**Background**

Small electronics and appliance workshops still lay glue by hand, and their beads vary from one operator to the next. They need a desktop three-axis glue dispenser that moves a syringe over a fixtured workpiece and repeats a taught pattern. Our firm builds benchtop automation. It has two fitters with hand tools and no measuring room.

**Goals**

- Travel: 300 x 300 mm level, 100 mm vertical.
- Speed: 500 mm/s on both level axes, 200 mm/s vertically.
- Return to a taught point within 0.02 mm.
- Carry 5 kg of workpiece and fixture, and 2 kg at the dispensing head.
- Clear work and fixtures up to 90 mm high under the raised needle.
- Volume: 400 machines a year.
- Factory cost: 1,100 US dollars or less. Tooling: 10,000 dollars in total.

**Constraints**

- Bench space: 650 mm wide, 650 mm deep and 700 mm high, moving parts included, connected leads and hoses aside.
- Two people lift it onto the bench: 50 kg at most.
- It takes a standard 55 ml syringe, with a barrel of 26 mm and a nose of 10 mm, fed with air through a 4 mm tube.
- Shop air is 0.4 to 0.7 MPa. Mains is 230 V through an IEC C14 inlet, and the machine is rated at 200 W.
- A bought teach pendant plugs into a nine-pin serial socket.
- An emergency stop within reach of the seated operator may be struck with 100 N. Neither a stop nor a power failure may let the head fall.
- Glue will drip on the machine and must not reach the electrics.
- Wiring must be reachable without turning the machine over.

---

**What has to move, and what stands still**

I start with the moving masses. I estimate 1.4 kg for a bare table, so 6.4 kg with its load. A head with its own vertical slide is about 4.5 kg, or 6.5 kg loaded. At 3 m/s² each level axis needs about 20 N plus friction, and reaches 500 mm/s in 42 mm.

A bridge that travels over still work would add its own profile, motor and two columns, roughly 7 kg, to the moving head. That doubles the force and sends the head's leads through a second moving loop. So the table moves front to back, the bridge stands still, and the head crosses it.

The table is 180 x 150 mm. With 300 mm of travel and 2 mm of overrun at each end it sweeps 454 mm, inside a base of 495 mm. A table 300 mm long would sweep 604 mm. A base that covered it, plus a 70 mm console, would be 674 mm deep, over the limit. Larger fixtures overhang the table instead.

The X saddle is 60 mm long and sweeps 364 mm. Columns standing on top of the 30 mm base sides would leave only 360 mm between them. I bolt them to the outside, which leaves 420 mm and room for stops and home sensor.

**A frame that fitters can build square**

The frame is extruded 6063, tied by cross members of 6061 bar. The two sides, two columns and bridge make 2.3 m of profile at about 1,700 mm², or 10.6 kg. The same shapes in steel would add about 20 kg to a 40 kg machine and break the lifting limit. The design needs fourteen profile dies. At an estimated 500 dollars each they take 7,000 of the 10,000 dollars, so castings and mouldings that need tools of their own are out.

The loaded head hangs about 90 mm ahead of the bridge's rails: 64 N x 90 mm = 5.8 N m of twist. An open channel, free to warp, would let the needle swing about 0.4 mm. With a rear wall the section is a closed box, and at mid-span the swing is below 0.01 mm. The X motor has to enter from behind, so a window opens the box over the last 90 mm at the right, under a bolted hatch. That is the bridge's soft spot, where the swing may reach about 0.07 mm.

Nobody here can align rails with instruments, so the milling does it. Each rail seat is cut together with a shoulder 1.7 mm high, and the fitter pushes the rail against it. Fourteen 4 mm dowels locate two of the cross members, Y bed, columns and Z body. Each is pressed into a 3.99 mm hole and slides into one of 4.02 mm.

**One drive for three slides**

A ball screw of 10 mm lead would have to turn at 3,000 rpm for 500 mm/s, where a stepper has little torque left. Servo sets at an estimated 200 dollars each would take 600 of the 1,100 dollars. A 20-tooth pulley on a 3 mm pitch belt moves 60 mm a turn, so 500 mm/s is only 500 rpm. I use the same NEMA 23 stepper, pulley, idler, 12 mm rails and belt clamp on all three axes.

The pulley's pitch radius is 9.55 mm. The motor's 0.6 N m at speed gives 62 N, and its 1.2 N m holding gives 125 N. X and Y need about 20 N. Z lifts 3 kg, or 29 N, and has 33 N left for acceleration and friction.

Y has two guide blocks on each rail, 48 mm apart, because the load may sit off centre: 49 N at the table's edge, 75 mm out, puts 101 N on the nearer pair of blocks. X and Z have one long block per rail. On X, the loaded head's 5.8 N m gives about 112 N on each of two blocks 52 mm apart.

Belt ends would need a clamp each, so I use closed belts. Their teeth wedge into V grooves in a jaw, and a keeper with a channel 1 mm deep squeezes the belt's 1.18 mm back. A jack screw tensions each run to 35 N.

**Holding the syringe up**

A belt runs backwards without power. A vertical screw of 5 mm lead would resist that, but it would have to turn at 2,400 rpm for 200 mm/s, and Z would need a drive of its own. I keep the belt, lay the motor behind the top of the Z body, where it adds no height, and put a spring-applied brake of 1 N m on its rear shaft. It holds 105 N at the belt against 29 N. The stop button shuts brake and air valve at once, and the motors lose power 0.1 s later, when the brake has gripped.

**Glue, air and wires**

The electrics lie on a steel pan in the base: a 200 W supply, three drivers and the motion card. The Y bed and a deck strip on each side of it cover them. Each strip has a lip 3 mm high that stands under a ledge of the Y bed, and a tongue in the base side. With their end caps off, the decks slide out to the rear and open the wiring from above.

Gauge, throttle and regulator stand one above another in a folded steel box, 70 mm wide, on the left column. Laid on its side the same box would be 198 mm wide and bring the machine to nearly 700 mm.

Leads for X, Z and the valve climb inside that column. One lead with a plug at each end runs through a drag chain to the head, so it can be changed alone. The air tube has 270 mm between its clip and the syringe cap, to stay slack at the lowest point.

**Making and building it**

Profiles are extruded, sawn, milled and tapped. Table, tool plate, the Z body's end plates and syringe holder are milled from 6061. Flat covers, pan and brackets are laser-cut, and only the air box, its lid, the flags and the chain bracket are bent. Pins and stop posts are turned. Guides, motors, belts, air parts, electrics other than the card, and pendant are bought.

The fitters dowel the base, add console, pan and rear panel, and build each axis on the bench. Then come the Y unit, left column, bridge, right column and Z unit. The base is wired from above before the decks go in.

**Against the brief**

- Travel of 300 x 300 x 100 mm: met, with 2 mm of overrun at each end. At its lowest working point the needle is 3 mm above the bare table.
- Speeds: met on calculated force at 3 m/s², about 25 N on X and Y and 43 N on Z against 62 N; to be tested loaded.
- 0.02 mm: to be tested. A microstep is 0.009 mm, and 5 N of friction leaves the motor about 0.008 mm behind. Patterns should approach a point from one side.
- 5 kg and 2 kg: met on those drive forces, and on guide loads of about 112 N a block against a static rating of some 5.9 kN.
- 90 mm of work height: met, 103 mm.
- Width: met, about 570 mm of 650 with the chain at its far right. Depth: met, 573 mm of 650. Height: met at 599 mm of 700 to the tube clip; the slack tube above it is to be checked with the needle raised.
- 50 kg: met on an estimate of 40 kg; to be weighed.
- Syringe, air, mains inlet and pendant socket: met, with holder bores of 26.2 and 10.2 mm, fittings for 4 mm tube, air parts for 0.7 MPa, a C14 inlet and a nine-pin D-sub.
- 200 W: to be tested. The 24 V loads add up to about 168 W, or 195 W at the mains with a supply of 86 % efficiency.
- Stop struck with 100 N: met, about 23 MPa in the console's slope against a yield of 170 MPa. Within reach: met, on the front console, 115 mm above the bench.
- Head held at a stop or power failure: met while the belt is whole, 105 N against 29 N. How far the head sinks, or rises with the spring named next, before the brake grips after a power failure is to be tested.
- Head held when the belt breaks: missed, the slide drops. Before release it must get a spring that bypasses the belt and pulls up with more than those 29 N. Its room in the Z unit, its life in strokes and the motor's reserve against it with an empty holder have to be worked out. The model doesn't have this spring yet.
- Drips: to be tested, above all at the decks' joints over the electrics. The guides have only their wipers and the covers.
- Wiring access: met, through an opening 103 mm wide under each deck. The card's plugs under the Y bed are reached sideways through the deck openings.
- Cost and tooling: not costed, so neither 1,100 nor 10,000 dollars is shown. Parts, machining and assembly hours have to be priced before release, and the dies and fixtures quoted. Steppers without encoders, one shared drive kit, profiles and flat sheet serve them.
- 400 a year by two fitters: shoulders and dowels serve it; assembly time is to be tested.

Two more weak points stay open. Without encoders, a lost step goes unnoticed until the next homing. The card's program must get a check of each axis against its home sensor between patterns. And with the X or Y slide at its motor end, the short belt run beside the pulley goes slack at about 36 N of drive force. The motion card must therefore be set to at most 3 m/s² on both axes, which takes about 25 N with 5 N of friction.

design.py (build123d, millimetres) builds the pieces and their assembly, and ends with product, the parts list, where each made piece names the folder of its shop programs. Its other words: bodies: what moves as one, the first standing still; joins: how the copies of a body hold; joints: a tree, each at 0 in the pose drawn; stops: copies that meet at the end of a range; loops: pins that close a linkage; couples: gears, screws, belts and cables; cables: drawn only; order: each copy with the way it comes from, and how far; show: about six seconds of the product at work; carries: the load of its use; yearly: how many are made in a year; spec: the ratings, loads, sizes and flows of such a product; drives: what moves each axis; tools: tool points with their payload. Part 1 of 4:

FILE: design.py
"""Desktop three-axis glue dispenser: a table (Y) runs under a fixed bridge (X) that carries a syringe slide (Z)."""
import functools
import math
from typing import NamedTuple

from build123d import *


SHEET, BEND_R = 1.5, 1.5  # caps, panels and brackets
PLAY = 0.2  # at the edge of a plate that lies between two others
DROP_PLAY = 0.6  # where the pan and the Y bed drop in between sides, console and rear panel
DOWEL_D, DOWEL_L, LONG_DOWEL_L = 4, 12, 20  # ISO 2338 m6
DOWEL_TIGHT, DOWEL_FREE = 3.99, 4.02  # a dowel is pressed into one piece and slides into the other

# Base. Heights count from its underside, y from the joint between console and sides.
FOOT_H = 20
BASE_W, BASE_L, BASE_H = 420, 495, 110
SIDE_W, SIDE_WALL = 30, 4.5  # wall
SIDE_SLOTS = (24, 99)  # T-slots for slot-6 nuts
SLOT_MOUTH, SLOT_LIP, SLOT_W, SLOT_DEPTH = 6.2, 3, 11.2, 9.2
SIDE_TOP_SLOT = 17  # from the outer face
SIDE_WEB = 40
SIDE_PORTS = ((22.5, 8), (22.5, 96))
LEDGE_W, LEDGE_T = 15, 8
LEDGE_X = BASE_W / 2 - SIDE_W - LEDGE_W / 2
INNER_W = BASE_W - 2 * SIDE_W
CROSS_W, CROSS_T, CROSS_Z, CROSS_YS = 40, 15, 84, (20, BASE_L / 2, 405)
CROSS_PITCH = 20  # between the two screws at each end
DECK_X, DECK_T, DECK_RIBS, DECK_RIB_W = 46.5, 4.5, (72, 155), 9  # ribs
# Each deck slides out to the rear, its tongue in the side and its lip under the Y bed's drip ledge, and so opens the base from above.
DECK_L, DECK_TONGUE, DECK_SLIDE, DECK_PORT_Z = BASE_L + SHEET, (2.2, 2), 0.3, 3.75
DECK_LIP = (2, 3)  # keeps a spill out of the base
DECK_CAP, DECK_CAP_X, DECK_CAP_SCREW_Z = (134, 22), sum(DECK_RIBS) / 2, 93
PAN_T, PAN_NOSE, PAN_SCREW_YS = 3, 22, (60, BASE_L / 2, 435)
PAN_VENTS = [(x, 75) for x in range(-150, -69, 10)]
VENT_W, VENT_L = 4, 60
FEET = [(x, y) for x in (-150, 150) for y in (22, BASE_L - 22)]
WAY_D, WAY_Y, WAY_Z = 20, 444, 62  # cable way from the base into the left column
BARB_ROOM = 1.5  # where a grommet passes one wall and snaps into the next

# Console
CONSOLE = ((0, 0), (0, BASE_H), (-25, BASE_H), (-70, 75), (-70, 55), (-55, 43), (-55, 0))
CONSOLE_R, CONSOLE_WALL, CONSOLE_FLANGE = 5, 3, 5  # wall and flanges
CONSOLE_L, APRON_Y = BASE_W - 2 * SHEET, CONSOLE[-1][0]
CONSOLE_PORTS = ((-24, 103, -90), (-8, 84, 180), (-64, 64, 0), (-8, 27, 180), (-49, 5.5, 0))  # y, z, the way it opens
CONSOLE_OPENING = (31, 80)
CONSOLE_SCREW_XS = (-110, 0, 110)
SLOPE = math.degrees(math.atan2(CONSOLE[2][1] - CONSOLE[3][1], CONSOLE[2][0] - CONSOLE[3][0]))
BUTTON_DOWN = 24  # along the slope, from its top
BUTTON_XS, STOP_X = (10, 57, 151), 104  # glue, reset, start; emergency stop
BUTTON_D, STOP_D = 19, 16
ROCKER_AT, ROCKER_CUT, CUT_R = (135, 20.5), (28.7, 22), 1.6  # panel cut-out of a KCD4 rocker
ROCKER_RELIEF_D, ROCKER_RELIEF_IN = 2.5, 0.7  # frees its square corners, under its rim
PENDANT_SOCKET_AT, DSUB_CUT, DSUB_PITCH = (-141, 17), (19.5, 11), 25  # nine-pin D-sub

# Inside the base and on its rear panel
SUPPLY_AT, SUPPLY, SUPPLY_PITCH = (102, 308), (115, 215, 30), (50, 150)
DRIVER_X, DRIVER_YS, DRIVER, DRIVER_PITCH = -100, (185, 310, 432), (76, 118, 34), 112
CARD_AT, CARD, CARD_PITCH, STANDOFF_H = (30, 88), (160, 100, 1.6), (150, 90), 8
CARD_PLUGS = {
    "supply": (-28, 22), "Y power": (-70, -18), "X power": (-70, 0), "Z power": (-70, 18),
    "Y step": (-58, 42), "X step": (-42, 42), "Z step": (-26, 42), "X home": (-10, 42), "Z home": (4, 42),
    "valve": (18, 42), "fan": (30, 42), "RS232": (44, 42), "brake": (58, 42),
    "pendant": (-54, -42), "glue": (-16, -42), "reset": (4, -42), "Y home": (20, -42), "stop": (38, -42), "start": (58, -42),
}
INLET_EARTH_AT, EARTH_AT, REAR_BOND_AT, SIDE_BOND_AT, CONSOLE_BOND_AT = (80, 432), (140, 440), (110, 16), (410, 55), (120, 16)
FAN_AT, FAN, FAN_PITCH = (68, 50), (60, 25), 50
INLET_AT, INLET_CUT, INLET_PITCH = (135, 50), (27.5, 32), 40  # IEC 60320 C14
RS232_AT = (-100, 70)

# Columns
COLUMN_W, COLUMN_D, COLUMN_H, COLUMN_Y = 30, 95, 455, 370
COLUMN_WALL, COLUMN_WEB, COLUMN_BACK = 4.5, 7, 9
COLUMN_TIES = (13, 41, 59, 89.5)  # rows of the bridge's screws, from the front face
COLUMN_BOLTS, PLUG_D = (13, 78), 10
COLUMN_DOWELS = ((COLUMN_TIES[0], 10), (COLUMN_TIES[3], 80))  # they set the column's place and height on the side, and stand it upright
COLUMN_GROOVE, COLUMN_PORTS = 68, ((23, 27), (23, 68))
SIGHT_HOLE_X, SIGHT_HOLE_D = 14, 6  # on the front face, at both edges of the X cover

# The kit that all three axes share. Its frame: x along the travel, z up from the rails' seat.
BACK, WEB_TOP, RIB = -10, -5, (19.5, 34.5)
RAIL_Y, RAIL_W, RAIL_H, RAIL_PITCH, RAIL_SINK = 26, 12, 8, 25, 4.5  # MGN12
SHOULDER_Y, SHOULDER_H = RAIL_Y + RAIL_W / 2, 1.7  # each rail is pushed against a milled shoulder before its screws are tightened
BLOCK_L, BLOCK_W, BLOCK_TOP, BLOCK_PITCH = 45.4, 27, 13, 20  # MGN12H
MOTOR_W, MOTOR_L, MOTOR_PITCH, MOTOR_PILOT, MOTOR_FLANGE, SHAFT_D, SHAFT_L = 56.4, 56, 47.14, 38.1, 5, 8, 21  # NEMA 23
MOTOR_LEAD = BACK - 48
BRAKE_D, BRAKE_L = 56, 29
MOTOR_PLUG, LEAD_PLUG, PLUG_IN, PLUG_OUT, SOCKET_WALL = (17, 5.6), (5.4, 3.4), 4, 4, 1.2  # six ways at 2.5 and three at 1.5
PLUG_GRIP = 0.02  # a side, between a friction plug and its socket
MOTOR_WINDOW, WINDOW_R = 60, 5
PITCH, TEETH, BELT_W, BELT_Z = 3, 20, 15, 10  # HTD 3M
PITCH_R = PITCH * TEETH / (2 * math.pi)
BELT_BACK, BELT_LAND, BELT_TIP = PITCH_R + 0.8, PITCH_R - 0.38, PITCH_R - 1.53
TOOTH_TIP, TOOTH_ROOT = 1, 2.2
WHEEL_FACE, WHEEL_FLANGE, WHEEL_RIM, HUB_D, HUB_L = 16.4, 1.2, 23, 16, 7.5
WHEEL_LOW, WHEEL_HIGH = BELT_Z - WHEEL_FACE / 2 - WHEEL_FLANGE, BELT_Z + WHEEL_FACE / 2 + WHEEL_FLANGE
IDLER_BORE, IDLER_SLEEVE = 5, 6.9
PIN_SEAT, PIN_KNURL, PIN_FLANGE, PIN_JOURNAL, PIN_COLLAR, PIN_COLLAR_H, PIN_TOP = 8, 8.08, 10, IDLER_BORE - 0.02, 6.8, 0.5, 21.5
CLIP_D, CLIP_Z, CLIP_GROOVE = 4, WHEEL_HIGH + 0.05, 0.8  # DIN 6799
BRACKET_X, BRACKET_W, BRACKET_T, BRACKET_SLOT = (-10, 25), 26, 4, 9.4
BRACKET_SCREWS = ((17, -4.5), (17, 4.5))
TENSION_X, TENSION_Y, TENSION_L, TENSION_H = 34, (-19, 1.5), 10, 6  # it stands to one side, where the belt's clamp passes it
TENSION_SCREW_YS, JACK_Y = (-14.5, -7), -2
SADDLE_TOP, GROOVE_W, GROOVE_TOP, SADDLE_SINK = 24, 25, 20, 2
NIB_T, NIB_Z = 1.2, (11.5, 17)  # the saddle's edge that the blocks of one rail are pushed against
JAW_L, JAW_Y, JAW_LOW, JAW_SCREWS = 24, -5, BELT_Z - BELT_W / 2, ((-8.5, -1.5), (8.5, -1.5))
CLAMP_ZS, CLAMP_EDGE = (-0.5, 20.5), 3  # the clamp's screws cross the belt, one under it and one over it
CLAMP_LOW, CLAMP_HIGH = CLAMP_ZS[0] - CLAMP_EDGE, CLAMP_ZS[1] + CLAMP_EDGE
JAW_FOOT_Y, LUG_Y, LUG_W, LUG_WINDOW_Y, LUG_WINDOW_D = 2.5, 0.5, 7, 7, 16
JAW_GROOVE_W, JAW_GROOVE_ANGLE = 2.1, 60  # narrower than the belt's teeth, which wedge in it
KEEPER_T, KEEPER_CHANNEL = 3, (16, 1)  # shallower than the belt's back of 1.18, which it squeezes
SMALL_BEND_R = 1
OVERRUN = 2  # from the end of the travel to the bumper
BUMPER_D, BUMPER_BORE, BUMPER_Y, BUMPER_Z = 14, 8, 25.5, (12, 20)
STOP_POST_D, STOP_POST_LIP, STOP_POST_H = 12, 9, 21
SENSOR_GAP, SENSOR_PITCH, SENSOR_EAR, SENSOR_SOCKET = 14, 19.5, 2.5, (0.5, 9.6, 5.6)
SENSOR_RELIEF_Y, SENSOR_RELIEF_D = 31.5, 16  # the shoulder is cut away round the sensor
SENSOR_WAY, SENSOR_WAY_Y, SENSOR_WAY_SIZE = 29, 36.5, (18, 6)
FLAG_L, FLAG_Z, FLAG_H, FLAG_YS = 18, 21, 7, (33, 41)
FLAG_LOW = RAIL_H + 1.5  # the flag's blade runs along above the rail, clear of it


class Slide(NamedTuple):
    """One axis: where its profile lies, and the places along it."""
    name: str
    plane: Plane
    ends: tuple
    idler: float
    belt: float
    middle: float
    travel: float
    pose: float
    saddle_l: float
    blocks: tuple
    rail_l: float
    home: int  # the end that has the sensor
    stepper: str = "Motor"

    @property
    def frame(self):
        return self.plane.location

    @property
    def carriage(self):
        return self.frame * Pos(self.pose, 0, 0)

    @property
    def motor(self):
        return self.idler + (self.belt - PITCH * TEETH) / 2

    @property
    def reach(self):
        return self.travel / 2 + OVERRUN + self.saddle_l / 2

    @property
    def sensor(self):
        return self.middle + self.home * (self.reach + SENSOR_GAP)

    @property
    def range(self):
        return [self.middle + side * (self.travel / 2 + OVERRUN) - self.pose for side in (-1, 1)]


BRIDGE_H, BRIDGE_Z, BRIDGE_SEAT_Y = 100, 426, 396
HEAD_X, Z_SEAT_Y, Z_LOW, Z_BODY_L = -134, 323, 302, 282
Y = Slide("Y", Plane((0, 0, FOOT_H + CROSS_Z + CROSS_T - BACK), (0, 1, 0), (0, 0, 1)), (0, BASE_L), 20, 945, 242, 300, 92, 100, (-24, 24), 400, -1)
X = Slide("X", Plane((0, BRIDGE_SEAT_Y, BRIDGE_Z), (1, 0, 0), (0, -1, 0)), (-BASE_W / 2, BASE_W / 2), -194, 804, 0, 300, HEAD_X, 60, (0,), 355, -1)
Z = Slide("Z", Plane((HEAD_X, Z_SEAT_Y, Z_LOW), (0, 0, 1), (0, -1, 0)), (0, Z_BODY_L), 17, 531, 133, 100, 143, 60, (0,), 155, 1, "Brake motor")
AXES = (Y, X, Z)

# Y unit, in the frame of its axis
BED_WALL, BED_WALL_TOP, BED_PORT = (40, 46), 12, (43, 9)
BED_FLANGE, BED_FLANGE_T, BED_SCREW_Y, BED_DOWEL_X = 62, 3.5, 55, 12
BED_RELIEF_XS, BED_RELIEF_Z = (DROP_PLAY, BASE_L - DROP_PLAY), 2  # below the end plates, the bed's ends stand clear of console and rear panel
DRIP_Y, DRIP_Z = 50, (4.5, 6.5)  # ledge over the deck's lip
Y_COVER_W, Y_COVER_TOP, Y_COVER_LIP, Y_COVER_T, Y_COVER_PORT = 108, 31, 19, 4, (50, 26.5)
Y_CHEEK, Y_CHEEK_Z = (58, 67), (8, 33)
TABLE, TABLE_R, TABLE_SCREWS = (180, 150, 10), 3, (125, 64)
TABLE_GRID = [(x, y) for x in range(-80, 81, 40) for y in range(-60, 61, 30)]  # M4, for the fixture

# Bridge, in the frame of its axis
BRIDGE_FRONT, BRIDGE_BACK, BRIDGE_WALL = 24, BRIDGE_SEAT_Y - COLUMN_Y - COLUMN_D, 4
COLUMN_FRONT = BRIDGE_SEAT_Y - COLUMN_Y
BRIDGE_TIES = [(44, tie) for tie in COLUMN_TIES] + [(-44, tie) for tie in COLUMN_TIES if tie != COLUMN_TIES[2]]
BRIDGE_GROOVE, BRIDGE_STUD = 18, (174, 37.4)
X_COVER_L, X_COVER_W, X_COVER_EDGE, X_COVER_CROWN, X_COVER_T = 474, 78, 5, 8, 3.5
X_COVER_SCREWS = (464, 30)
HATCH, HATCH_X, HATCH_PITCH, BRIDGE_WINDOW_X = (96, 82), 162, (76, 71), 120
X_CHEEK, X_CHEEK_LOW, X_BOSS, X_BOSS_LOW = (40, 45), 18, 54, 27
HEAD_SCREWS, HEAD_DOWEL_DEPTH = (30, 96), DOWEL_L - 4  # a dowel stands between each pair of screws

# Z unit, in the frame of its axis
Z_W, Z_FRONT, Z_BACK, Z_WALL = 92, 12, -28, 4
X_SADDLE_TOP = BRIDGE_SEAT_Y - Z_SEAT_Y + Z_BACK
Z_PORT, Z_BAND, BAND_PITCH = (38.5, -20.5), -9.5, 3.2
Z_WINDOW, ACCESS_D = 196, 8
END_PLATE_T, END_PLATE_FRONT = 8, 26
Z_COVER_W, Z_COVER_TOP, Z_COVER_T, Z_COVER_SCREWS = 75, 34, 3, 28
HOUSING_L, HOUSING_BACK, HOUSING_BAND, HOUSING_PORTS = 88, -72, -55, (-35, -65)
TAIL_W, TAIL_BACK, TAIL_WALL, TAIL_R = 65, -101, 3.5, 4  # the housing's narrower rear part, for the brake
HOUSING_SOCKET_X = 12
TUBE_CLIP_AT = (-22, -20)
Z_CHEEK, Z_CHEEK_TOP = (39.5, 51), 38
TOOL_PLATE_X, TOOL_PLATE_W, TOOL_PLATE_T = (-164, 31), 102, 10
TOOL_SCREW_Y, TOOL_SCREW_XS = 44, (17.5, -17.5, -52.5, -87.5)  # the lower rows are tapped, and their screws take other tools' brackets
TOOL_ROW = range(-145, -64, 20)  # M4, for the holder

# Syringe and holder. Heights count from the holder's underside, y from the syringe's axis.
HOLDER_W, HOLDER_H, HOLDER_BACK, RING_H, HOLDER_X = 34, 78, (14, 20), 8, -188
BARREL_D, BARREL_H, NOSE_D, TIP_Z = 26, 167, 10, -22
LOWER_RING_D, RING_BOSS_W, RING_BOSSES = 22, 10, (-14, -22)
HOLDER_TAPER = (9, 30)  # between these heights the back widens from the lower ring
NOSE_LEAD_IN = 1.5
CAP_W = 57

# Air box. Its frame: the front lower corner on the column.
BOX_W, BOX_D, BOX_H, BOX_Y, BOX_Z = 70, 100, 198, 358, 277
GAUGE_Z, THROTTLE_Z, REGULATOR_Z = 149, 99, 50
GAUGE_D, THROTTLE_D, REGULATOR_D = 40, 14, 30
AIR_IN, AIR_OUT, AIR_SPARE, BULKHEAD_D = (-45, 54), (-40, 42), (-40, 71), 10
LID_TAB, LID_SCREW_X, LID_SCREW_YS = 16, -60, (20, 80)
BOX_SCREWS = [(COLUMN_Y - BOX_Y + y, z) for y in (COLUMN_TIES[0], COLUMN_TIES[2]) for z in (20, 175)]
BOX_WAY, BOX_WAY_D = (88.5, 116), 10
VALVE_AT, VALVE_PITCH, VENTURI_AT, VENTURI_PITCH = (-44, 151), 20, (-35, 68), 24

# Drag chain
LINKS, LINK_PITCH, LINK_R, LINK_W, LINK_PLATE, LINK_PIN = 24, 19, 9.3, 38, 2, 5
CHAIN_Y, CHAIN_TURN, LINK_SWING = 446, 172, 38
CHAIN_SEAT, CHAIN_SCREWS = 10, (16, 28)
CHAIN_FOOT, CHAIN_HEAD = (-77, BRIDGE_Z + BRIDGE_H / 2 + CHAIN_SEAT), (HEAD_X + 10, 577.5)
BRIDGE_SOCKET_X, CHAIN_LEAD_D = -182, 6  # the chain's lead has a D-sub plug at each end
SHELF_W, SHELF_DROP, SHELF_SCREW_DROP, SHELF_SCREWS = 30, 28, 20, 14

# Pendant
PENDANT_AT, PENDANT_L, PENDANT_GRIP, PENDANT_HEAD, PENDANT_H, PENDANT_SEAM = (126, 150), 210, 80, 108, 26, 13

# ISO metric screws
CORE = {3: 2.5, 4: 3.3, 5: 4.2, 6: 5}
CLEARANCE = {3: 3.4, 4: 4.5, 5: 5.5, 6: 6.6}
COUNTERBORE = {3: 6, 4: 8, 5: 9.5}
HEADS = {"ISO4762": {3: (5.5, 3), 4: (7, 4), 5: (8.5, 5), 6: (10, 6)}, "ISO7380": {3: (5.7, 1.65), 4: (7.6, 2.2), 5: (9.5, 2.75)},
         "ISO10642": {3: (6.72, 1.86), 4: (8.96, 2.48)}, "ISO7045": {3: (5.6, 2.4), 4: (8, 3.1)}}
PORT_WALL, PORT_SLIT, PORT_THREAD = 1.75, 70, 12  # screw ports of the extrusions
POINT = 118  # drill point

UP, DOWN, PLUS_X, MINUS_X, PLUS_Y, MINUS_Y = (0, 0, 1), (0, 0, -1), (1, 0, 0), (-1, 0, 0), (0, 1, 0), (0, -1, 0)
ON_TOP, BELOW = (Align.CENTER, Align.CENTER, Align.MIN), (Align.CENTER, Align.CENTER, Align.MAX)
CUT = Mode.SUBTRACT


# ---------------------------------------------------------------- features

class Bore(NamedTuple):
    """A hole from its mouth along a direction; depth is that of the full diameter."""
    at: tuple
    along: tuple
    d: float
    depth: float
    kind: str = "through"  # or blind, flat, port, reamed, seat (reamed and blind)
    thread: float = 0
    thread_depth: float = 0
    head: float = 0  # counterbore or countersink
    sink: float = 0  # depth of a counterbore


def plain(d, points, along, depth, kind="through"):
    return [Bore(at, along, d, depth, kind) for at in points]


def clear(size, points, along, depth):
    return plain(CLEARANCE[size], points, along, depth)


def counterbored(size, points, along, depth, sink):
    return [Bore(at, along, CLEARANCE[size], depth, head=COUNTERBORE[size], sink=sink) for at in points]


def countersunk(size, points, along, depth):
    return [Bore(at, along, CLEARANCE[size], depth, head=HEADS["ISO10642"][size][0]) for at in points]


def tapped(size, points, along, depth):
    return [Bore(at, along, CORE[size], depth, "through", size, depth) for at in points]


def tapped_blind(size, points, along, depth):
    return [Bore(at, along, CORE[size], depth + 2 * (size - CORE[size]), "blind", size, depth) for at in points]


def dowel_seats(points, along, depth):
    return plain(DOWEL_TIGHT, points, along, depth + 1.5, "seat")


def tapped_ports(size, points, ends):
    """Threads in both ends of screw ports that run along x."""
    return [Bore((x, y, z), along, CORE[size], PORT_THREAD, "port", size, PORT_THREAD) for x, along in zip(ends, (PLUS_X, MINUS_X)) for y, z in points]


def mouth(hole, depth=0):
    return Plane(Vector(hole.at) + Vector(hole.along) * depth, z_dir=-Vector(hole.along)).location


def drill(*tables):
    """Cuts holes into the part that is being built."""
    alike = {}
    for hole in (hole for table in tables for hole in table):
        alike.setdefault(hole[2:], []).append(hole)
    for holes in alike.values():
        h = holes[0]
        r = (h.thread or h.d) / 2
        wall = [(h.head / 2, 0), (h.head / 2, -h.sink), (r, -h.sink)] if h.sink else [(h.head / 2, 0), (r, r - h.head / 2)] if h.head else [(r, 0)]
        if h.thread and h.thread_depth < h.depth:
            wall += [(r, -h.thread_depth), (h.d / 2, -h.thread_depth), (h.d / 2, -h.depth)]
        else:
            wall += [(r, -h.depth)]
        point = h.d / 2 / math.tan(math.radians(POINT / 2)) if h.kind in ("blind", "seat") else 0
        tool = turned((0, 0), *wall, (0, -h.depth - point))
        with Locations(*map(mouth, holes)):
            add(tool, mode=CUT)


def turned(*points):
    """A solid of revolution about z from its half section."""
    with BuildPart() as body:
        with BuildSketch(Plane.XZ):
            outline(*points)
        revolve(axis=Axis.Z)
    return body.part


def outline(*points, mode=Mode.ADD):
    area = sum(a[0] * b[1] - a[1] * b[0] for a, b in zip(points, points[1:] + points[:1]))
    Polygon(*(points if area > 0 else points[::-1]), align=None, mode=mode)


def symmetric(*half, mode=Mode.ADD):
    outline(*half, *[(-x, y) for x, y in half[::-1] if x], mode=mode)


def rect(x0, x1, y0, y1, r=0, mode=Mode.ADD):
    with Locations(((x0 + x1) / 2, (y0 + y1) / 2)):
        if r:
            RectangleRounded(abs(x1 - x0), abs(y1 - y0), r, mode=mode)
        else:
            Rectangle(abs(x1 - x0), abs(y1 - y0), mode=mode)


def block(x0, x1, y0, y1, z0, z1, mode=Mode.ADD):
    with Locations(((x0 + x1) / 2, (y0 + y1) / 2, (z0 + z1) / 2)):
        Box(abs(x1 - x0), abs(y1 - y0), abs(z1 - z0), mode=mode)


def round_corners(sketch, points, r):
    fillet([v for v in sketch.vertices() if any(math.dist((v.X, v.Y), p) < 0.01 for p in points)], r)


def both(*points):
    return [(side * x, y) for x, y in points for side in (-1, 1)]


def grid(pitch, x=0, y=0):
    return [(x + i * pitch[0] / 2, y + j * pitch[1] / 2) for i in (-1, 1) for j in (-1, 1)]


def at_height(points, z):
    return [(x, y, z) for x, y in points]


def screw_port(x, y, size, opens, corner=0):
    """A C-shaped port at the tap's core size, on a lug that reaches back into the wall, and into a corner on its left (1) or right (-1)."""
    r, flare = size / 2 + PORT_WALL, math.tan(math.radians(PORT_SLIT / 2))
    with Locations(Location((x, y), opens)):
        Circle(r)
        rect(-r - 0.5, 0, -r, r)
        if corner:
            rect(-r - 0.5, r, 0, corner * r)
        Circle(CORE[size] / 2, mode=CUT)
        outline((0, 0), (r, -r * flare), (r, r * flare), mode=CUT)


def sunk_port(x, y, size, opens, depth):
    """A screw port in solid metal, its slit running out to a face at this depth."""
    flare = depth * math.tan(math.radians(PORT_SLIT / 2))
    with Locations(Location((x, y), opens)):
        Circle(CORE[size] / 2, mode=CUT)
        outline((0, 0), (depth, -flare), (depth, flare), mode=CUT)


def bent_angle(x, y, leg_x, leg_y, r):
    """The section of a sheet bent square, its outer corner at x, y; the legs' signs give their directions."""
    sx, sy = math.copysign(1, leg_x), math.copysign(1, leg_y)
    inner = (x + sx * SHEET, y + sy * SHEET)
    with BuildSketch() as angle:
        outline((x, y), (x + leg_x, y), (x + leg_x, inner[1]), inner, (inner[0], y + leg_y), (x, y + leg_y))
        round_corners(angle, [inner], r)
        round_corners(angle, [(x, y)], r + SHEET)
    return angle.sketch


def profile(section, ends):
    """An extrusion along x, from its section in y and z."""
    extrude(Plane.YZ.offset(ends[0]) * section, amount=ends[1] - ends[0], dir=PLUS_X)


def centred(length):
    return -length / 2, length / 2


# ---------------------------------------------------------------- base

def side_section(hand=1):
    with BuildSketch() as section:
        rect(0, SIDE_W, 0, BASE_H, 1)
        rect(SIDE_WALL, SIDE_W - SIDE_WALL, SIDE_WALL, SIDE_WEB, 2, CUT)
        rect(SIDE_WALL, SIDE_W - SIDE_WALL, SIDE_WEB + SIDE_WALL, BASE_H - 8, 2, CUT)
        for z in SIDE_SLOTS:
            rect(1, SLOT_DEPTH + 3.5, z - SLOT_W / 2 - 3.5, z + SLOT_W / 2 + 3.5, 2)
            rect(0, SLOT_LIP, z - SLOT_MOUTH / 2, z + SLOT_MOUTH / 2, mode=CUT)
            rect(SLOT_LIP, SLOT_DEPTH, z - SLOT_W / 2, z + SLOT_W / 2, 0.4, CUT)
        rect(SIDE_TOP_SLOT - 1.6, SIDE_TOP_SLOT + 1.6, BASE_H - 2, BASE_H, mode=CUT)
        rect(SIDE_TOP_SLOT - 3, SIDE_TOP_SLOT + 3, BASE_H - 4.5, BASE_H - 2, 0.4, CUT)
        rect(SIDE_W - DECK_TONGUE[0] - DECK_SLIDE, SIDE_W, BASE_H - DECK_T - DECK_SLIDE, BASE_H - DECK_T + DECK_TONGUE[1] + DECK_SLIDE, mode=CUT)  # for the deck
        for z in (PAN_T, CROSS_Z - LEDGE_T):  # ledges for the pan and the cross members
            rect(SIDE_W - 1, SIDE_W + LEDGE_W, z, z + LEDGE_T, 0.5)
        for y, z in SIDE_PORTS:
            screw_port(y, z, 4, 180)
    return section.sketch if hand > 0 else mirror(section.sketch, Plane.YZ)


SIDE_BOND_HOLE = tapped(4, [(SIDE_BOND_AT[0], SIDE_W, SIDE_BOND_AT[1])], MINUS_Y, SIDE_WALL)  # earth


def side_holes(hand=1):
    ledge = hand * (SIDE_W + LEDGE_W / 2)
    holes = (tapped(5, [(y + k * CROSS_PITCH / 2, ledge, CROSS_Z) for y in CROSS_YS for k in (-1, 1)], DOWN, LEDGE_T)
             + tapped(4, [(y, ledge, PAN_T) for y in PAN_SCREW_YS], UP, LEDGE_T)
             + plain(DOWEL_FREE, [(y, ledge, CROSS_Z) for y in CROSS_YS[::2]], DOWN, LEDGE_T, "reamed")
             + plain(DOWEL_FREE, [(COLUMN_Y + y, 0, z) for y, z in COLUMN_DOWELS], (0, hand, 0), SIDE_WALL, "reamed")
             + tapped_ports(4, [(hand * y, z) for y, z in SIDE_PORTS], Y.ends)[len(SIDE_PORTS):])
    return holes + (SIDE_BOND_HOLE if hand > 0 else plain(WAY_D + BARB_ROOM, [(WAY_Y, 0, WAY_Z)], MINUS_Y, SIDE_W))


def make_right_side():
    with BuildPart() as side:
        profile(side_section(), Y.ends)
        drill(side_holes())
    return side.part


def make_left_side():
    with BuildPart() as side:
        profile(side_section(-1), Y.ends)
        drill(side_holes(-1))
    return side.part


CROSS_ENDS = centred(INNER_W - 2 * PLAY)
CROSS_END_HOLES = counterbored(5, at_height(grid((2 * LEDGE_X, CROSS_PITCH)), CROSS_T), DOWN, CROSS_T, 5.5)
# The front and the rear member are dowelled to both sides and to the Y bed, which sets the base's width and squares it
CROSS_END_DOWELS, CROSS_BED_DOWELS = both((LEDGE_X, 0)), both((BED_SCREW_Y, BED_DOWEL_X))
CROSS_CONSOLE_HOLES = clear(4, [(x, CROSS_W / 2, CROSS_T / 2) for x in CONSOLE_SCREW_XS], MINUS_Y, CROSS_W)
CROSS_HOLES = (CROSS_END_HOLES + CROSS_CONSOLE_HOLES + tapped(5, at_height(both((BED_SCREW_Y, 0)), CROSS_T), DOWN, CROSS_T)
               + plain(DOWEL_TIGHT, at_height(CROSS_END_DOWELS + CROSS_BED_DOWELS, CROSS_T), DOWN, CROSS_T, "reamed"))


def make_cross_member():
    with BuildPart() as member:
        block(*CROSS_ENDS, *centred(CROSS_W), 0, CROSS_T)
        drill(CROSS_HOLES)
    return member.part


DECK_H = BASE_H - CROSS_Z - CROSS_T
# Tapped at both ends, so that one strip serves left and right
DECK_HOLES = tapped_ports(3, [(x - DECK_X, DECK_PORT_Z) for x in DECK_RIBS], centred(DECK_L))


def deck_section():
    width, under = INNER_W / 2 - PLAY - DECK_X, DECK_H - DECK_T
    with BuildSketch() as section:
        rect(0, width, under, DECK_H, 0.5)
        rect(0, width + DECK_TONGUE[0], under, under + DECK_TONGUE[1], 0.5)
        rect(0, DECK_LIP[0], under, DECK_H + DECK_LIP[1], 0.5)
        for x in DECK_RIBS:
            rect(x - DECK_X - DECK_RIB_W / 2, x - DECK_X + DECK_RIB_W / 2, 0, DECK_H - 1, 0.5)
            sunk_port(x - DECK_X, DECK_PORT_Z, 3, -90, DECK_PORT_Z)
    return section.sketch


def make_deck():
    with BuildPart() as deck:
        profile(deck_section(), centred(DECK_L))
        drill(DECK_HOLES)
    return deck.part


DECK_CAP_HOLES = clear(3, [(x - DECK_CAP_X, z, 0) for x in DECK_RIBS for z in (CROSS_Z + CROSS_T + DECK_PORT_Z, DECK_CAP_SCREW_Z)], UP, SHEET)


def make_deck_cap():  # holds the deck in, and earths it to the rear panel
    with BuildPart() as cap:
        with BuildSketch():
            rect(*centred(DECK_CAP[0]), BASE_H - DECK_CAP[1], BASE_H, 1)
        extrude(amount=SHEET)
        drill(DECK_CAP_HOLES)
    return cap.part


def on_slope(x):
    down = math.radians(SLOPE)
    return Location((x, CONSOLE[2][0] - BUTTON_DOWN * math.cos(down), CONSOLE[2][1] - BUTTON_DOWN * math.sin(down)), (SLOPE, 0, 0))


def on_apron(x, z):
    return Location((x, APRON_Y, z), (90, 0, 0))


def console_outline():
    with BuildSketch() as face:
        outline(*CONSOLE)
        round_corners(face, CONSOLE[2:5], CONSOLE_R)
        round_corners(face, CONSOLE[5:], 1.5)
    return face.sketch


def console_section():
    with BuildSketch() as bare:
        outline(*CONSOLE)
        offset(amount=-CONSOLE_WALL, kind=Kind.INTERSECTION)
    with BuildSketch() as section:
        add(console_outline())
        add(bare.sketch, mode=CUT)
        rect(-CONSOLE_FLANGE, 0, 1, BASE_H - 1)
        rect(-CONSOLE_FLANGE, 0, *CONSOLE_OPENING, mode=CUT)
        rect(-PAN_NOSE - CONSOLE_WALL, 0, 1, PAN_T + CONSOLE_FLANGE)
        rect(-PAN_NOSE, 0, 0, PAN_T, mode=CUT)  # rebate for the pan
        with Locations(CONSOLE_PORTS[0][:2]):  # the top port's lug runs up into the wall
            rect(*centred(3 + 2 * PORT_WALL), 0, BASE_H - CONSOLE_WALL - CONSOLE_PORTS[0][1])
        for y, z, opens in CONSOLE_PORTS:
            screw_port(y, z, 3, opens)
    return section.sketch


INTO_SLOPE = (0, math.sin(math.radians(SLOPE)), -math.cos(math.radians(SLOPE)))
CONSOLE_WINDOWS = ((ROCKER_AT, ROCKER_CUT), (PENDANT_SOCKET_AT, DSUB_CUT))
CONSOLE_BOND_HOLE = tapped(4, [(CONSOLE_BOND_AT[0], 0, CONSOLE_BOND_AT[1])], MINUS_Y, CONSOLE_FLANGE)  # earth
CONSOLE_HOLES = (plain(BUTTON_D + PLAY, [tuple(on_slope(x).position) for x in BUTTON_XS], INTO_SLOPE, CONSOLE_WALL)
                 + plain(STOP_D + PLAY, [tuple(on_slope(STOP_X).position)], INTO_SLOPE, CONSOLE_WALL)
                 + plain(ROCKER_RELIEF_D, [(x, APRON_Y, z) for x, z in grid([size - 2 * ROCKER_RELIEF_IN for size in ROCKER_CUT], *ROCKER_AT)], PLUS_Y, CONSOLE_WALL) + CONSOLE_BOND_HOLE
                 + tapped(3, [(PENDANT_SOCKET_AT[0] + x, APRON_Y, PENDANT_SOCKET_AT[1]) for x in centred(DSUB_PITCH)], PLUS_Y, CONSOLE_WALL)
                 + tapped(4, [(x, 0, CROSS_Z + CROSS_T / 2) for x in CONSOLE_SCREW_XS], MINUS_Y, CONSOLE_FLANGE)
                 + tapped(4, [(x, -PAN_NOSE / 2, PAN_T) for x in CONSOLE_SCREW_XS], UP, CONSOLE_FLANGE)
                 + tapped_ports(3, [port[:2] for port in CONSOLE_PORTS], centred(CONSOLE_L)))


def make_console():
    with BuildPart() as console:
        profile(console_section(), centred(CONSOLE_L))
        with BuildSketch(Plane.XZ.offset(-APRON_Y)):
            for at, size in CONSOLE_WINDOWS:
                with Locations(at):
                    RectangleRounded(*size, CUT_R)
        extrude(amount=-CONSOLE_WALL, mode=CUT)
        drill(CONSOLE_HOLES)
    return console.part


CONSOLE_CAP_HOLES = clear(3, [(y, z, SHEET) for y, z, _ in CONSOLE_PORTS], DOWN, SHEET)


def make_console_cap():
    with BuildPart() as cap:
        extrude(console_outline(), amount=SHEET)
        drill(CONSOLE_CAP_HOLES)
    return cap.part


DRIVER_SCREWS = [(DRIVER_X, y + end) for y in DRIVER_YS for end in centred(DRIVER_PITCH)]
PAN_EDGE_HOLES = clear(4, at_height(both(*[(LEDGE_X, y) for y in PAN_SCREW_YS]) + [(x, -PAN_NOSE / 2) for x in CONSOLE_SCREW_XS], 0), UP, PAN_T)
PAN_SUPPLY_HOLES = clear(4, at_height(grid(SUPPLY_PITCH, *SUPPLY_AT), 0), UP, PAN_T)
PAN_EARTH_HOLES = clear(4, at_height([INLET_EARTH_AT, EARTH_AT], 0), UP, PAN_T)
PAN_HOLES = (PAN_EDGE_HOLES + PAN_SUPPLY_HOLES + PAN_EARTH_HOLES + plain(8.7, at_height(FEET, PAN_T), DOWN, PAN_T, "reamed")  # for M6 clinch nuts
             + tapped(3, at_height(DRIVER_SCREWS + grid(CARD_PITCH, *CARD_AT), PAN_T), DOWN, PAN_T))


def make_pan():
    with BuildPart() as pan:
        with BuildSketch():
            rect(*centred(INNER_W - 2 * DROP_PLAY), DROP_PLAY - PAN_NOSE, BASE_L - DROP_PLAY, 2)
            with Locations(*PAN_VENTS):
                SlotOverall(VENT_L, VENT_W, rotation=90, mode=CUT)
        extrude(amount=PAN_T)
        drill(PAN_HOLES)
    return pan.part


# The rear panel is drawn as seen from inside, its outer face at z = 0.
REAR_EDGE_HOLES = clear(4, at_height(both(*[(BASE_W / 2 - y, z) for y, z in SIDE_PORTS]), 0), UP, SHEET)
REAR_FAN_HOLES = clear(4, at_height(grid((FAN_PITCH, FAN_PITCH), *FAN_AT), 0), UP, SHEET)
REAR_INLET_HOLES = clear(3, [(INLET_AT[0] + x, INLET_AT[1], 0) for x in centred(INLET_PITCH)], UP, SHEET)
REAR_JACK_HOLES = plain(3.1, [(RS232_AT[0] + x, RS232_AT[1], 0) for x in centred(DSUB_PITCH)], UP, SHEET)
REAR_BOND_HOLE = tapped(4, at_height([REAR_BOND_AT], 0), UP, SHEET)  # bare thread for the earth stud; its nut takes the load
REAR_CAP_HOLES = tapped(3, at_height(both(*[(x, DECK_CAP_SCREW_Z) for x in DECK_RIBS]), 0), UP, SHEET)
REAR_HOLES = REAR_EDGE_HOLES + REAR_FAN_HOLES + REAR_INLET_HOLES + REAR_JACK_HOLES + REAR_BOND_HOLE + REAR_CAP_HOLES


def make_rear_panel():
    with BuildPart() as panel:
        with BuildSketch():
            rect(*centred(BASE_W), 0, BASE_H, 1)
            for side in (-1, 1):  # the decks slide through
                rect(side * (DECK_X - DECK_SLIDE), side * (INNER_W / 2 + DECK_TONGUE[0] + DECK_SLIDE), CROSS_Z + CROSS_T - DECK_SLIDE, BASE_H, mode=CUT)
            for at, size in ((INLET_AT, INLET_CUT), (RS232_AT, DSUB_CUT)):
                with Locations(at):
                    RectangleRounded(*size, CUT_R, mode=CUT)
            for z in range(-24, 25, 6):  # grille
                with Locations((FAN_AT[0], FAN_AT[1] + z)):
                    SlotOverall(2 * round(math.sqrt(28 ** 2 - z ** 2)), VENT_W, mode=CUT)
        extrude(amount=SHEET)
        drill(REAR_HOLES)
    return panel.part


# ---------------------------------------------------------------- columns

def column_section(hand=1):
    edges = [COLUMN_WALL, *[y + side * COLUMN_WEB / 2 for y in COLUMN_TIES[:-1] for side in (-1, 1)], COLUMN_D - COLUMN_BACK]
    with BuildSketch() as section:
        rect(0, COLUMN_W, 0, COLUMN_D, 1)
        for y0, y1 in zip(edges[::2], edges[1::2]):
            rect(COLUMN_WALL, COLUMN_W - COLUMN_WALL, y0, y1, 1, CUT)
        for x, y in COLUMN_PORTS:
            screw_port(x, y, 3, 180)
        rect(COLUMN_W - 2.5, COLUMN_W, COLUMN_GROOVE - 2, COLUMN_GROOVE + 2, mode=CUT)
        for y in COLUMN_BOLTS:
            rect(0, 0.8, y - 0.75, y + 0.75, mode=CUT)
    return section.sketch if hand > 0 else mirror(section.sketch, Plane.YZ)


def column_tie_holes(hand):
    return countersunk(4, [(hand * COLUMN_W, y, BRIDGE_Z - FOOT_H + z) for z, y in BRIDGE_TIES], (-hand, 0, 0), COLUMN_W)


def column_bolt_holes(hand):
    return [Bore((hand * COLUMN_W, y, z), (-hand, 0, 0), CLEARANCE[5], COLUMN_W, head=PLUG_D, sink=COLUMN_W - COLUMN_WALL) for y in COLUMN_BOLTS for z in SIDE_SLOTS]


def column_holes(hand=1):
    z = BRIDGE_Z - FOOT_H
    holes = (column_tie_holes(hand) + column_bolt_holes(hand) + dowel_seats([(0, *at) for at in COLUMN_DOWELS], (hand, 0, 0), DOWEL_L - SIDE_WALL)
             + tapped(3, [(hand * (X_COVER_SCREWS[0] - BASE_W) / 2, 0, z + k) for k in centred(X_COVER_SCREWS[1])], PLUS_Y, COLUMN_WALL)
             + plain(SIGHT_HOLE_D, [(hand * SIGHT_HOLE_X, 0, z + k) for k in centred(X_COVER_W)], PLUS_Y, COLUMN_WALL)
             + [Bore((hand * x, y, COLUMN_H), DOWN, CORE[3], PORT_THREAD, "port", 3, PORT_THREAD) for x, y in COLUMN_PORTS])
    if hand < 0:  # cable ways and the air box's threads
        holes += (plain(WAY_D, [(0, WAY_Y - COLUMN_Y, k) for k in (WAY_Z, z)], MINUS_X, COLUMN_WALL)
                  + plain(BOX_WAY_D, [(-COLUMN_W, BOX_Y - COLUMN_Y + BOX_WAY[0], BOX_Z - FOOT_H + BOX_WAY[1])], PLUS_X, COLUMN_WALL)
                  + tapped_blind(4, [(-COLUMN_W, BOX_Y - COLUMN_Y + y, BOX_Z - FOOT_H + k) for y, k in BOX_SCREWS], PLUS_X, 10))
    return holes


def make_right_column():
    with BuildPart() as column:
        extrude(column_section(), amount=COLUMN_H, dir=UP)
        drill(column_holes())
    return column.part


def make_left_column():
    with BuildPart() as column:
        extrude(column_section(-1), amount=COLUMN_H, dir=UP)
        drill(column_holes(-1))
    return column.part


def make_column_cap():
    with BuildPart() as cap:
        with BuildSketch():
            rect(0, COLUMN_W, 0, COLUMN_D, 1)
        extrude(amount=SHEET)
        drill(clear(3, at_height(COLUMN_PORTS, SHEET), DOWN, SHEET))
    return cap.part


# ---------------------------------------------------------------- the kit of all three axes

def rail_screws(a):
    count = int((a.rail_l - 10) // RAIL_PITCH) + 1
    return [(k - (count - 1) / 2) * RAIL_PITCH for k in range(count)]


def bumper_spots(a):
    return [(a.middle + end * (a.reach + BUMPER_D / 2), -a.home * BUMPER_Y) for end in (-1, 1)]


def sensor_way(a):
    return a.sensor - a.home * SENSOR_WAY, a.home * SENSOR_WAY_Y


def kit_holes(a):
    """What the rails, motor, idler, bumpers and sensor need in the profile of an axis"""
    ribs = [(a.middle + x, y) for y in (-RAIL_Y, RAIL_Y) for x in rail_screws(a)] + [(a.sensor + x, a.home * RAIL_Y) for x in centred(SENSOR_PITCH)]
    web = [(a.idler + x, y) for x, y in BRACKET_SCREWS] + [(a.idler + TENSION_X, y) for y in TENSION_SCREW_YS]
    return (tapped(3, at_height(ribs, 0), DOWN, -BACK) + tapped(4, at_height(grid((MOTOR_PITCH, MOTOR_PITCH), a.motor) + bumper_spots(a), 0), DOWN, -BACK)
            + tapped(3, at_height(web, WEB_TOP), DOWN, WEB_TOP - BACK) + plain(MOTOR_PILOT + 0.1, [(a.motor, 0, WEB_TOP)], DOWN, WEB_TOP - BACK))


def kit_web(half_width):
    """Web, rail ribs and their shoulders, added to the section that is being drawn."""
    rect(-half_width, half_width, BACK, WEB_TOP)
    for side in (-1, 1):
        rect(side * RIB[0], side * RIB[1], BACK, 0)
        rect(side * SHOULDER_Y, side * RIB[1], 0, SHOULDER_H)


def cut_sensor_way(a):
    with BuildSketch() as way:
        with Locations(sensor_way(a)):
            SlotOverall(*SENSOR_WAY_SIZE)
    extrude(Plane.XY.offset(SHOULDER_H) * way.sketch, amount=SHOULDER_H - BACK, dir=DOWN, mode=CUT)
    drill(plain(SENSOR_RELIEF_D, [(a.sensor, a.home * SENSOR_RELIEF_Y, SHOULDER_H)], DOWN, SHOULDER_H, "flat"))


def cut_motor_window(x0, x1, y0, y1, z0, z1):  # open to the profile's end
    with BuildSketch() as window:
        rect(x0, x1 + 2 * WINDOW_R, y0, y1, WINDOW_R)
    extrude(Plane.XY.offset(z0) * window.sketch, amount=z1 - z0, dir=UP, mode=CUT)


def block_holes(a):
    return counterbored(3, [(x, y, SADDLE_TOP) for k in a.blocks for side in (-1, 1) for x, y in grid((BLOCK_PITCH, BLOCK_PITCH), k, side * RAIL_Y)], DOWN, SADDLE_TOP - BLOCK_TOP, SADDLE_SINK)


SADDLE_JAW_HOLES = counterbored(3, at_height(JAW_SCREWS, SADDLE_TOP), DOWN, SADDLE_TOP - GROOVE_TOP, SADDLE_SINK)
SADDLE_MIDDLE = ((0, GROOVE_TOP), (GROOVE_W / 2, GROOVE_TOP), (GROOVE_W / 2, BLOCK_TOP))


def saddle_nib():  # added to the section that is being drawn
    rect(-GROOVE_W / 2, NIB_T - GROOVE_W / 2, *NIB_Z)


def saddle_holes(a):
    return (block_holes(a) + SADDLE_JAW_HOLES + plain(LUG_WINDOW_D, [(0, LUG_WINDOW_Y, SADDLE_TOP)], DOWN, SADDLE_TOP - BLOCK_TOP)
            + tapped_blind(3, [(a.home * a.saddle_l / 2, a.home * y, FLAG_Z) for y in FLAG_YS], (-a.home, 0, 0), 7.5))


JAW_GROOVES = [(k + 0.5) * PITCH - JAW_L / 2 for k in range(JAW_L // PITCH)]
JAW_GROOVE_DEPTH = JAW_GROOVE_W / 2 / math.tan(math.radians(JAW_GROOVE_ANGLE / 2))
JAW_HOLES = (tapped_blind(3, at_height(JAW_SCREWS, GROOVE_TOP), DOWN, 9) + tapped(3, [(0, BELT_LAND, CLAMP_ZS[0])], MINUS_Y, BELT_LAND - JAW_FOOT_Y)
             + tapped_blind(3, [(0, BELT_LAND, CLAMP_ZS[1])], MINUS_Y, 6))


def jaw_groove():
    with BuildPart() as groove:
        with BuildSketch(Plane.XZ):
            symmetric((0, -JAW_GROOVE_DEPTH), (JAW_GROOVE_W / 2, 0))
        extrude(amount=BELT_W / 2, both=True)
        with Locations(*[(0, y, 0) for y in centred(BELT_W)]):
            Cone(0, JAW_GROOVE_W / 2, JAW_GROOVE_DEPTH, align=BELOW)
    return groove.part


def make_belt_jaw():
    groove = jaw_groove()
    with BuildPart() as jaw:
        block(*centred(JAW_L), JAW_Y, BELT_LAND, JAW_LOW, GROOVE_TOP)
        block(*centred(JAW_L), JAW_FOOT_Y, BELT_LAND, CLAMP_LOW, JAW_LOW)
        block(*centred(LUG_W), LUG_Y, BELT_LAND, GROOVE_TOP, CLAMP_HIGH)
        with Locations(*[Location((x, BELT_LAND, BELT_Z), (-90, 0, 0)) for x in JAW_GROOVES]):
            add(groove, mode=CUT)
        drill(JAW_HOLES)
    return jaw.part


KEEPER_HOLES = clear(3, [(0, z, KEEPER_T) for z in CLAMP_ZS], DOWN, KEEPER_T)


def make_belt_keeper():  # its two screws draw it down onto the jaw, with the belt squeezed in its channel
    with BuildPart() as keeper:
        with BuildSketch():
            rect(*centred(JAW_L), CLAMP_LOW, GROOVE_TOP - 0.5, 1)
            rect(*centred(LUG_W), CLAMP_LOW, CLAMP_HIGH, 1)
        extrude(amount=KEEPER_T)
        block(*centred(JAW_L), BELT_Z - KEEPER_CHANNEL[0] / 2, BELT_Z + KEEPER_CHANNEL[0] / 2, KEEPER_T - KEEPER_CHANNEL[1], KEEPER_T, CUT)
        drill(KEEPER_HOLES)
    return keeper.part


LEAD_IN = 0.3


def make_idler_pin():  # its foot is knurled into the bracket, and the idler slips on by hand
    seat, collar, press, journal = WEB_TOP + BRACKET_T, WHEEL_LOW - PIN_COLLAR_H, PIN_KNURL / 2, PIN_JOURNAL / 2
    with BuildPart() as pin:
        with BuildSketch(Plane.XZ):
            outline((0, WEB_TOP + PLAY), (press - LEAD_IN, WEB_TOP + PLAY), (press, WEB_TOP + PLAY + LEAD_IN), (press, seat), (PIN_FLANGE / 2, seat), (PIN_FLANGE / 2, collar),
                    (PIN_COLLAR / 2, collar), (PIN_COLLAR / 2, WHEEL_LOW), (journal, WHEEL_LOW), (journal, PIN_TOP - LEAD_IN), (journal - LEAD_IN, PIN_TOP), (0, PIN_TOP))
            rect(CLIP_D / 2, journal, CLIP_Z, CLIP_Z + CLIP_GROOVE, mode=CUT)
        revolve(axis=Axis.Z)
    return pin.part


BRACKET_HOLES = plain(PIN_SEAT, [(0, 0, BRACKET_T)], DOWN, BRACKET_T, "reamed")

def make_idler_bracket():
    with BuildPart() as bracket:
        with BuildSketch():
            rect(*BRACKET_X, *centred(BRACKET_W), 2)
            with Locations(*BRACKET_SCREWS):
                SlotOverall(BRACKET_SLOT, CLEARANCE[3], mode=CUT)
        extrude(amount=BRACKET_T)
        drill(BRACKET_HOLES)
    return bracket.part


TENSION_FIXING = countersunk(3, [(0, y, TENSION_H) for y in TENSION_SCREW_YS], DOWN, TENSION_H)
TENSION_HOLES = TENSION_FIXING + tapped(3, [(TENSION_L / 2, JACK_Y, TENSION_H / 2)], MINUS_X, TENSION_L)


def make_tension_block():  # its jack screw pushes the idler bracket, to 35 N in each run of the belt
    with BuildPart() as anchor:
        block(*centred(TENSION_L), *TENSION_Y, 0, TENSION_H)
        drill(TENSION_HOLES)
    return anchor.part


def make_stop_post():  # screwed down hard on its wide foot, it carries the bumper at the saddle's height
    bore, foot, neck, lip = CLEARANCE[4] / 2, STOP_POST_D / 2, BUMPER_BORE / 2, STOP_POST_LIP / 2
    with BuildPart() as post:
        with BuildSketch(Plane.XZ):
            outline((bore, 0), (foot, 0), (foot, BUMPER_Z[0]), (neck, BUMPER_Z[0]), (neck, BUMPER_Z[1]), (lip, BUMPER_Z[1]), (lip, STOP_POST_H - LEAD_IN), (lip - LEAD_IN, STOP_POST_H), (bore, STOP_POST_H))
        revolve(axis=Axis.Z)
    return post.part


FLAG_HOLES = clear(3, [(SHEET, y, FLAG_Z) for y in FLAG_YS], MINUS_X, SHEET)
FLAG_Y, FLAG_END, FLAG_NECK = RAIL_Y - SHEET / 2, FLAG_YS[1] + 3.5, 6


def make_flag():
    with BuildPart() as flag:
        extrude(Plane.XY.offset(FLAG_Z - FLAG_H / 2) * bent_angle(0, FLAG_Y, FLAG_L, FLAG_END - FLAG_Y, SMALL_BEND_R), amount=FLAG_H, dir=UP)
        block(FLAG_NECK, FLAG_L, FLAG_Y, FLAG_Y + SHEET, FLAG_LOW, FLAG_Z)
        drill(FLAG_HOLES)
    return flag.part


# ---------------------------------------------------------------- Y unit

def y_bed_section():
    with BuildSketch() as section:
        kit_web(BED_WALL[1])
        rect(-BED_FLANGE, BED_FLANGE, BACK, BACK + BED_FLANGE_T, 0.5)
        for side in (-1, 1):
            rect(side * BED_WALL[0], side * BED_WALL[1], BACK, BED_WALL_TOP, 0.5)
            rect(side * BED_WALL[0], side * DRIP_Y, *DRIP_Z, 0.5)
            sunk_port(side * BED_PORT[0], BED_PORT[1], 3, 90, BED_WALL_TOP - BED_PORT[1])
    return section.sketch


BED_FIXING = clear(5, [(y, side * BED_SCREW_Y, BACK + BED_FLANGE_T) for y in CROSS_YS for side in (-1, 1)], DOWN, BED_FLANGE_T)
BED_DOWEL_HOLES = plain(DOWEL_FREE, [(y + along, x, BACK + BED_FLANGE_T) for y in CROSS_YS[::2] for x, along in CROSS_BED_DOWELS], DOWN, BED_FLANGE_T, "reamed")
Y_BED_HOLES = kit_holes(Y) + BED_FIXING + BED_DOWEL_HOLES + tapped_ports(3, both(BED_PORT), Y.ends)


def make_y_bed():
    with BuildPart() as bed:
        profile(y_bed_section(), Y.ends)
        for end, relief in zip(Y.ends, BED_RELIEF_XS):
            block(end, relief, -BED_FLANGE, BED_FLANGE, BACK, BED_RELIEF_Z, CUT)
        cut_sensor_way(Y)
        drill(Y_BED_HOLES)
    return bed.part


def y_cover_section():
    half, under = Y_COVER_W / 2, Y_COVER_TOP - Y_COVER_T
    with BuildSketch() as section:
        symmetric((0, Y_COVER_TOP), (half, Y_COVER_TOP), (half, Y_COVER_LIP), (half - 2.5, Y_COVER_LIP), (half - 2.5, under), (0, under))
        round_corners(section, both((half, Y_COVER_TOP)), 1.5)
        for y, z in both(Y_COVER_PORT):
            screw_port(y, z, 3, -90)
    return section.sketch


Y_COVER_HOLES = tapped_ports(3, both(Y_COVER_PORT), Y.ends)


def make_y_cover():
    with BuildPart() as cover:
        profile(y_cover_section(), Y.ends)
        drill(Y_COVER_HOLES)
    return cover.part


Y_END_HOLES = clear(3, at_height(both(BED_PORT, Y_COVER_PORT), SHEET), DOWN, SHEET)


def make_y_end_plate():
    with BuildPart() as plate:
        with BuildSketch():
            rect(*centred(Y_COVER_W), DECK_H + BACK + PLAY, Y_COVER_TOP, 1.5)
        extrude(amount=SHEET)
        drill(Y_END_HOLES)
    return plate.part


def make_y_rear_plate():  # notched for the decks' lips
    with BuildPart() as plate:
        add(make_y_end_plate())
        for side in (-1, 1):
            block(side * (DECK_X - DECK_SLIDE), side * Y_COVER_W, BACK, DECK_H + BACK + DECK_LIP[1] + DECK_SLIDE, 0, SHEET, CUT)
    return plate.part


def y_saddle_section():
    step, neck = BED_WALL[1] + 1, Y_COVER_LIP - 2  # it steps over the bed's wall and under the cover's lip
    with BuildSketch() as section:
        symmetric(*SADDLE_MIDDLE, (step, BLOCK_TOP), (step, Y_CHEEK_Z[0]), (Y_CHEEK[1], Y_CHEEK_Z[0]), (Y_CHEEK[1], Y_CHEEK_Z[1]), (Y_CHEEK[0], Y_CHEEK_Z[1]),
                  (Y_CHEEK[0], neck), (step + 3, neck), (step - 3, SADDLE_TOP), (0, SADDLE_TOP))
        round_corners(section, both((Y_CHEEK[0], neck), (Y_CHEEK[1], Y_CHEEK_Z[0])), 1.5)
        saddle_nib()
    return section.sketch


Y_SADDLE_HOLES = saddle_holes(Y) + tapped_blind(4, at_height(grid(TABLE_SCREWS[::-1]), Y_CHEEK_Z[1]), DOWN, 9)


def make_y_saddle():
    with BuildPart() as saddle:
        profile(y_saddle_section(), centred(Y.saddle_l))
        drill(Y_SADDLE_HOLES)
    return saddle.part


TABLE_FIXING = counterbored(4, at_height(grid(TABLE_SCREWS), TABLE[2]), DOWN, TABLE[2], 4.5)
TABLE_HOLES = TABLE_FIXING + tapped(4, at_height(TABLE_GRID, TABLE[2]), DOWN, TABLE[2])


def make_table():
    with BuildPart() as table:
        with BuildSketch():
            RectangleRounded(*TABLE[:2], TABLE_R)
        extrude(amount=TABLE[2])
        drill(TABLE_HOLES)
    return table.part


# ---------------------------------------------------------------- bridge

BRIDGE_PORTS = [(y, COLUMN_FRONT - tie) for y, tie in BRIDGE_TIES]


def bridge_section():
    half = BRIDGE_H / 2
    inner = half - BRIDGE_WALL
    with BuildSketch() as section:
        rect(-half, half, BRIDGE_BACK, BRIDGE_FRONT, 1)
        rect(-inner, inner, WEB_TOP, BRIDGE_FRONT, mode=CUT)
        rect(-inner, inner, BRIDGE_BACK + BRIDGE_WALL, BACK, mode=CUT)
        kit_web(inner)
        for y, z in BRIDGE_PORTS:
            screw_port(y, z, 4, 180 if y > 0 else 0)
        for side in (-1, 1):
            rect(side * half, side * (half - 1.2), BRIDGE_GROOVE, BRIDGE_GROOVE + 3, mode=CUT)
    return section.sketch


CHAIN_Z = BRIDGE_SEAT_Y - CHAIN_Y
BRIDGE_WINDOW = (BRIDGE_WINDOW_X, X.ends[1], *centred(MOTOR_WINDOW), BRIDGE_BACK, BRIDGE_BACK + BRIDGE_WALL)
BRIDGE_STUD_HOLE = tapped(3, [(*BRIDGE_STUD, WEB_TOP)], DOWN, WEB_TOP - BACK)
BRIDGE_TOP_XS = [CHAIN_FOOT[0] - x for x in CHAIN_SCREWS] + [BRIDGE_SOCKET_X + x for x in centred(DSUB_PITCH)]
BRIDGE_HOLES = (kit_holes(X) + BRIDGE_STUD_HOLE + tapped_ports(4, BRIDGE_PORTS, X.ends) + tapped(3, at_height(grid(HATCH_PITCH, HATCH_X), BRIDGE_BACK), UP, BRIDGE_WALL)
                + tapped(3, [(x, BRIDGE_H / 2, CHAIN_Z) for x in BRIDGE_TOP_XS], MINUS_Y, BRIDGE_WALL))


def make_bridge():
    with BuildPart() as bridge:
        profile(bridge_section(), X.ends)
        cut_motor_window(*BRIDGE_WINDOW)
        cut_sensor_way(X)
        with BuildSketch(Plane.XZ.offset(-BRIDGE_H / 2)):
            with Locations((BRIDGE_SOCKET_X, CHAIN_Z)):
                RectangleRounded(*DSUB_CUT, CUT_R)
        extrude(amount=BRIDGE_WALL, mode=CUT)
        drill(BRIDGE_HOLES)
    return bridge.part


def x_cover_section():
    half, rib = X_COVER_W / 2, X_COVER_SCREWS[1] / 2
    with BuildSketch() as section:
        with BuildLine():
            Polyline((-half, X_COVER_EDGE), (-half, 0), (half, 0), (half, X_COVER_EDGE))
            ThreePointArc((half, X_COVER_EDGE), (0, X_COVER_CROWN), (-half, X_COVER_EDGE))
        make_face()
        round_corners(section, both((half, X_COVER_EDGE)), 1.5)
        rect(4 - rib, rib - 4, 0, X_COVER_CROWN - X_COVER_T, mode=CUT)
        for side in (-1, 1):
            outline((side * (rib + 4), 0), (side * (half - 4), 0), (side * (half - 4), 2), (side * (rib + 4), 3.8), mode=CUT)
    return section.sketch


X_COVER_HOLES = counterbored(3, at_height(grid(X_COVER_SCREWS), X_COVER_CROWN), DOWN, X_COVER_CROWN, 3)


def make_x_cover():
    with BuildPart() as cover:
        profile(x_cover_section(), centred(X_COVER_L))
        drill(X_COVER_HOLES)
    return cover.part


HATCH_HOLES = clear(3, at_height(grid(HATCH_PITCH), 0), UP, SHEET)


def make_motor_hatch():
    with BuildPart() as hatch:
        with BuildSketch():
            RectangleRounded(*HATCH, 2)
        extrude(amount=SHEET)
        drill(HATCH_HOLES)
    return hatch.part
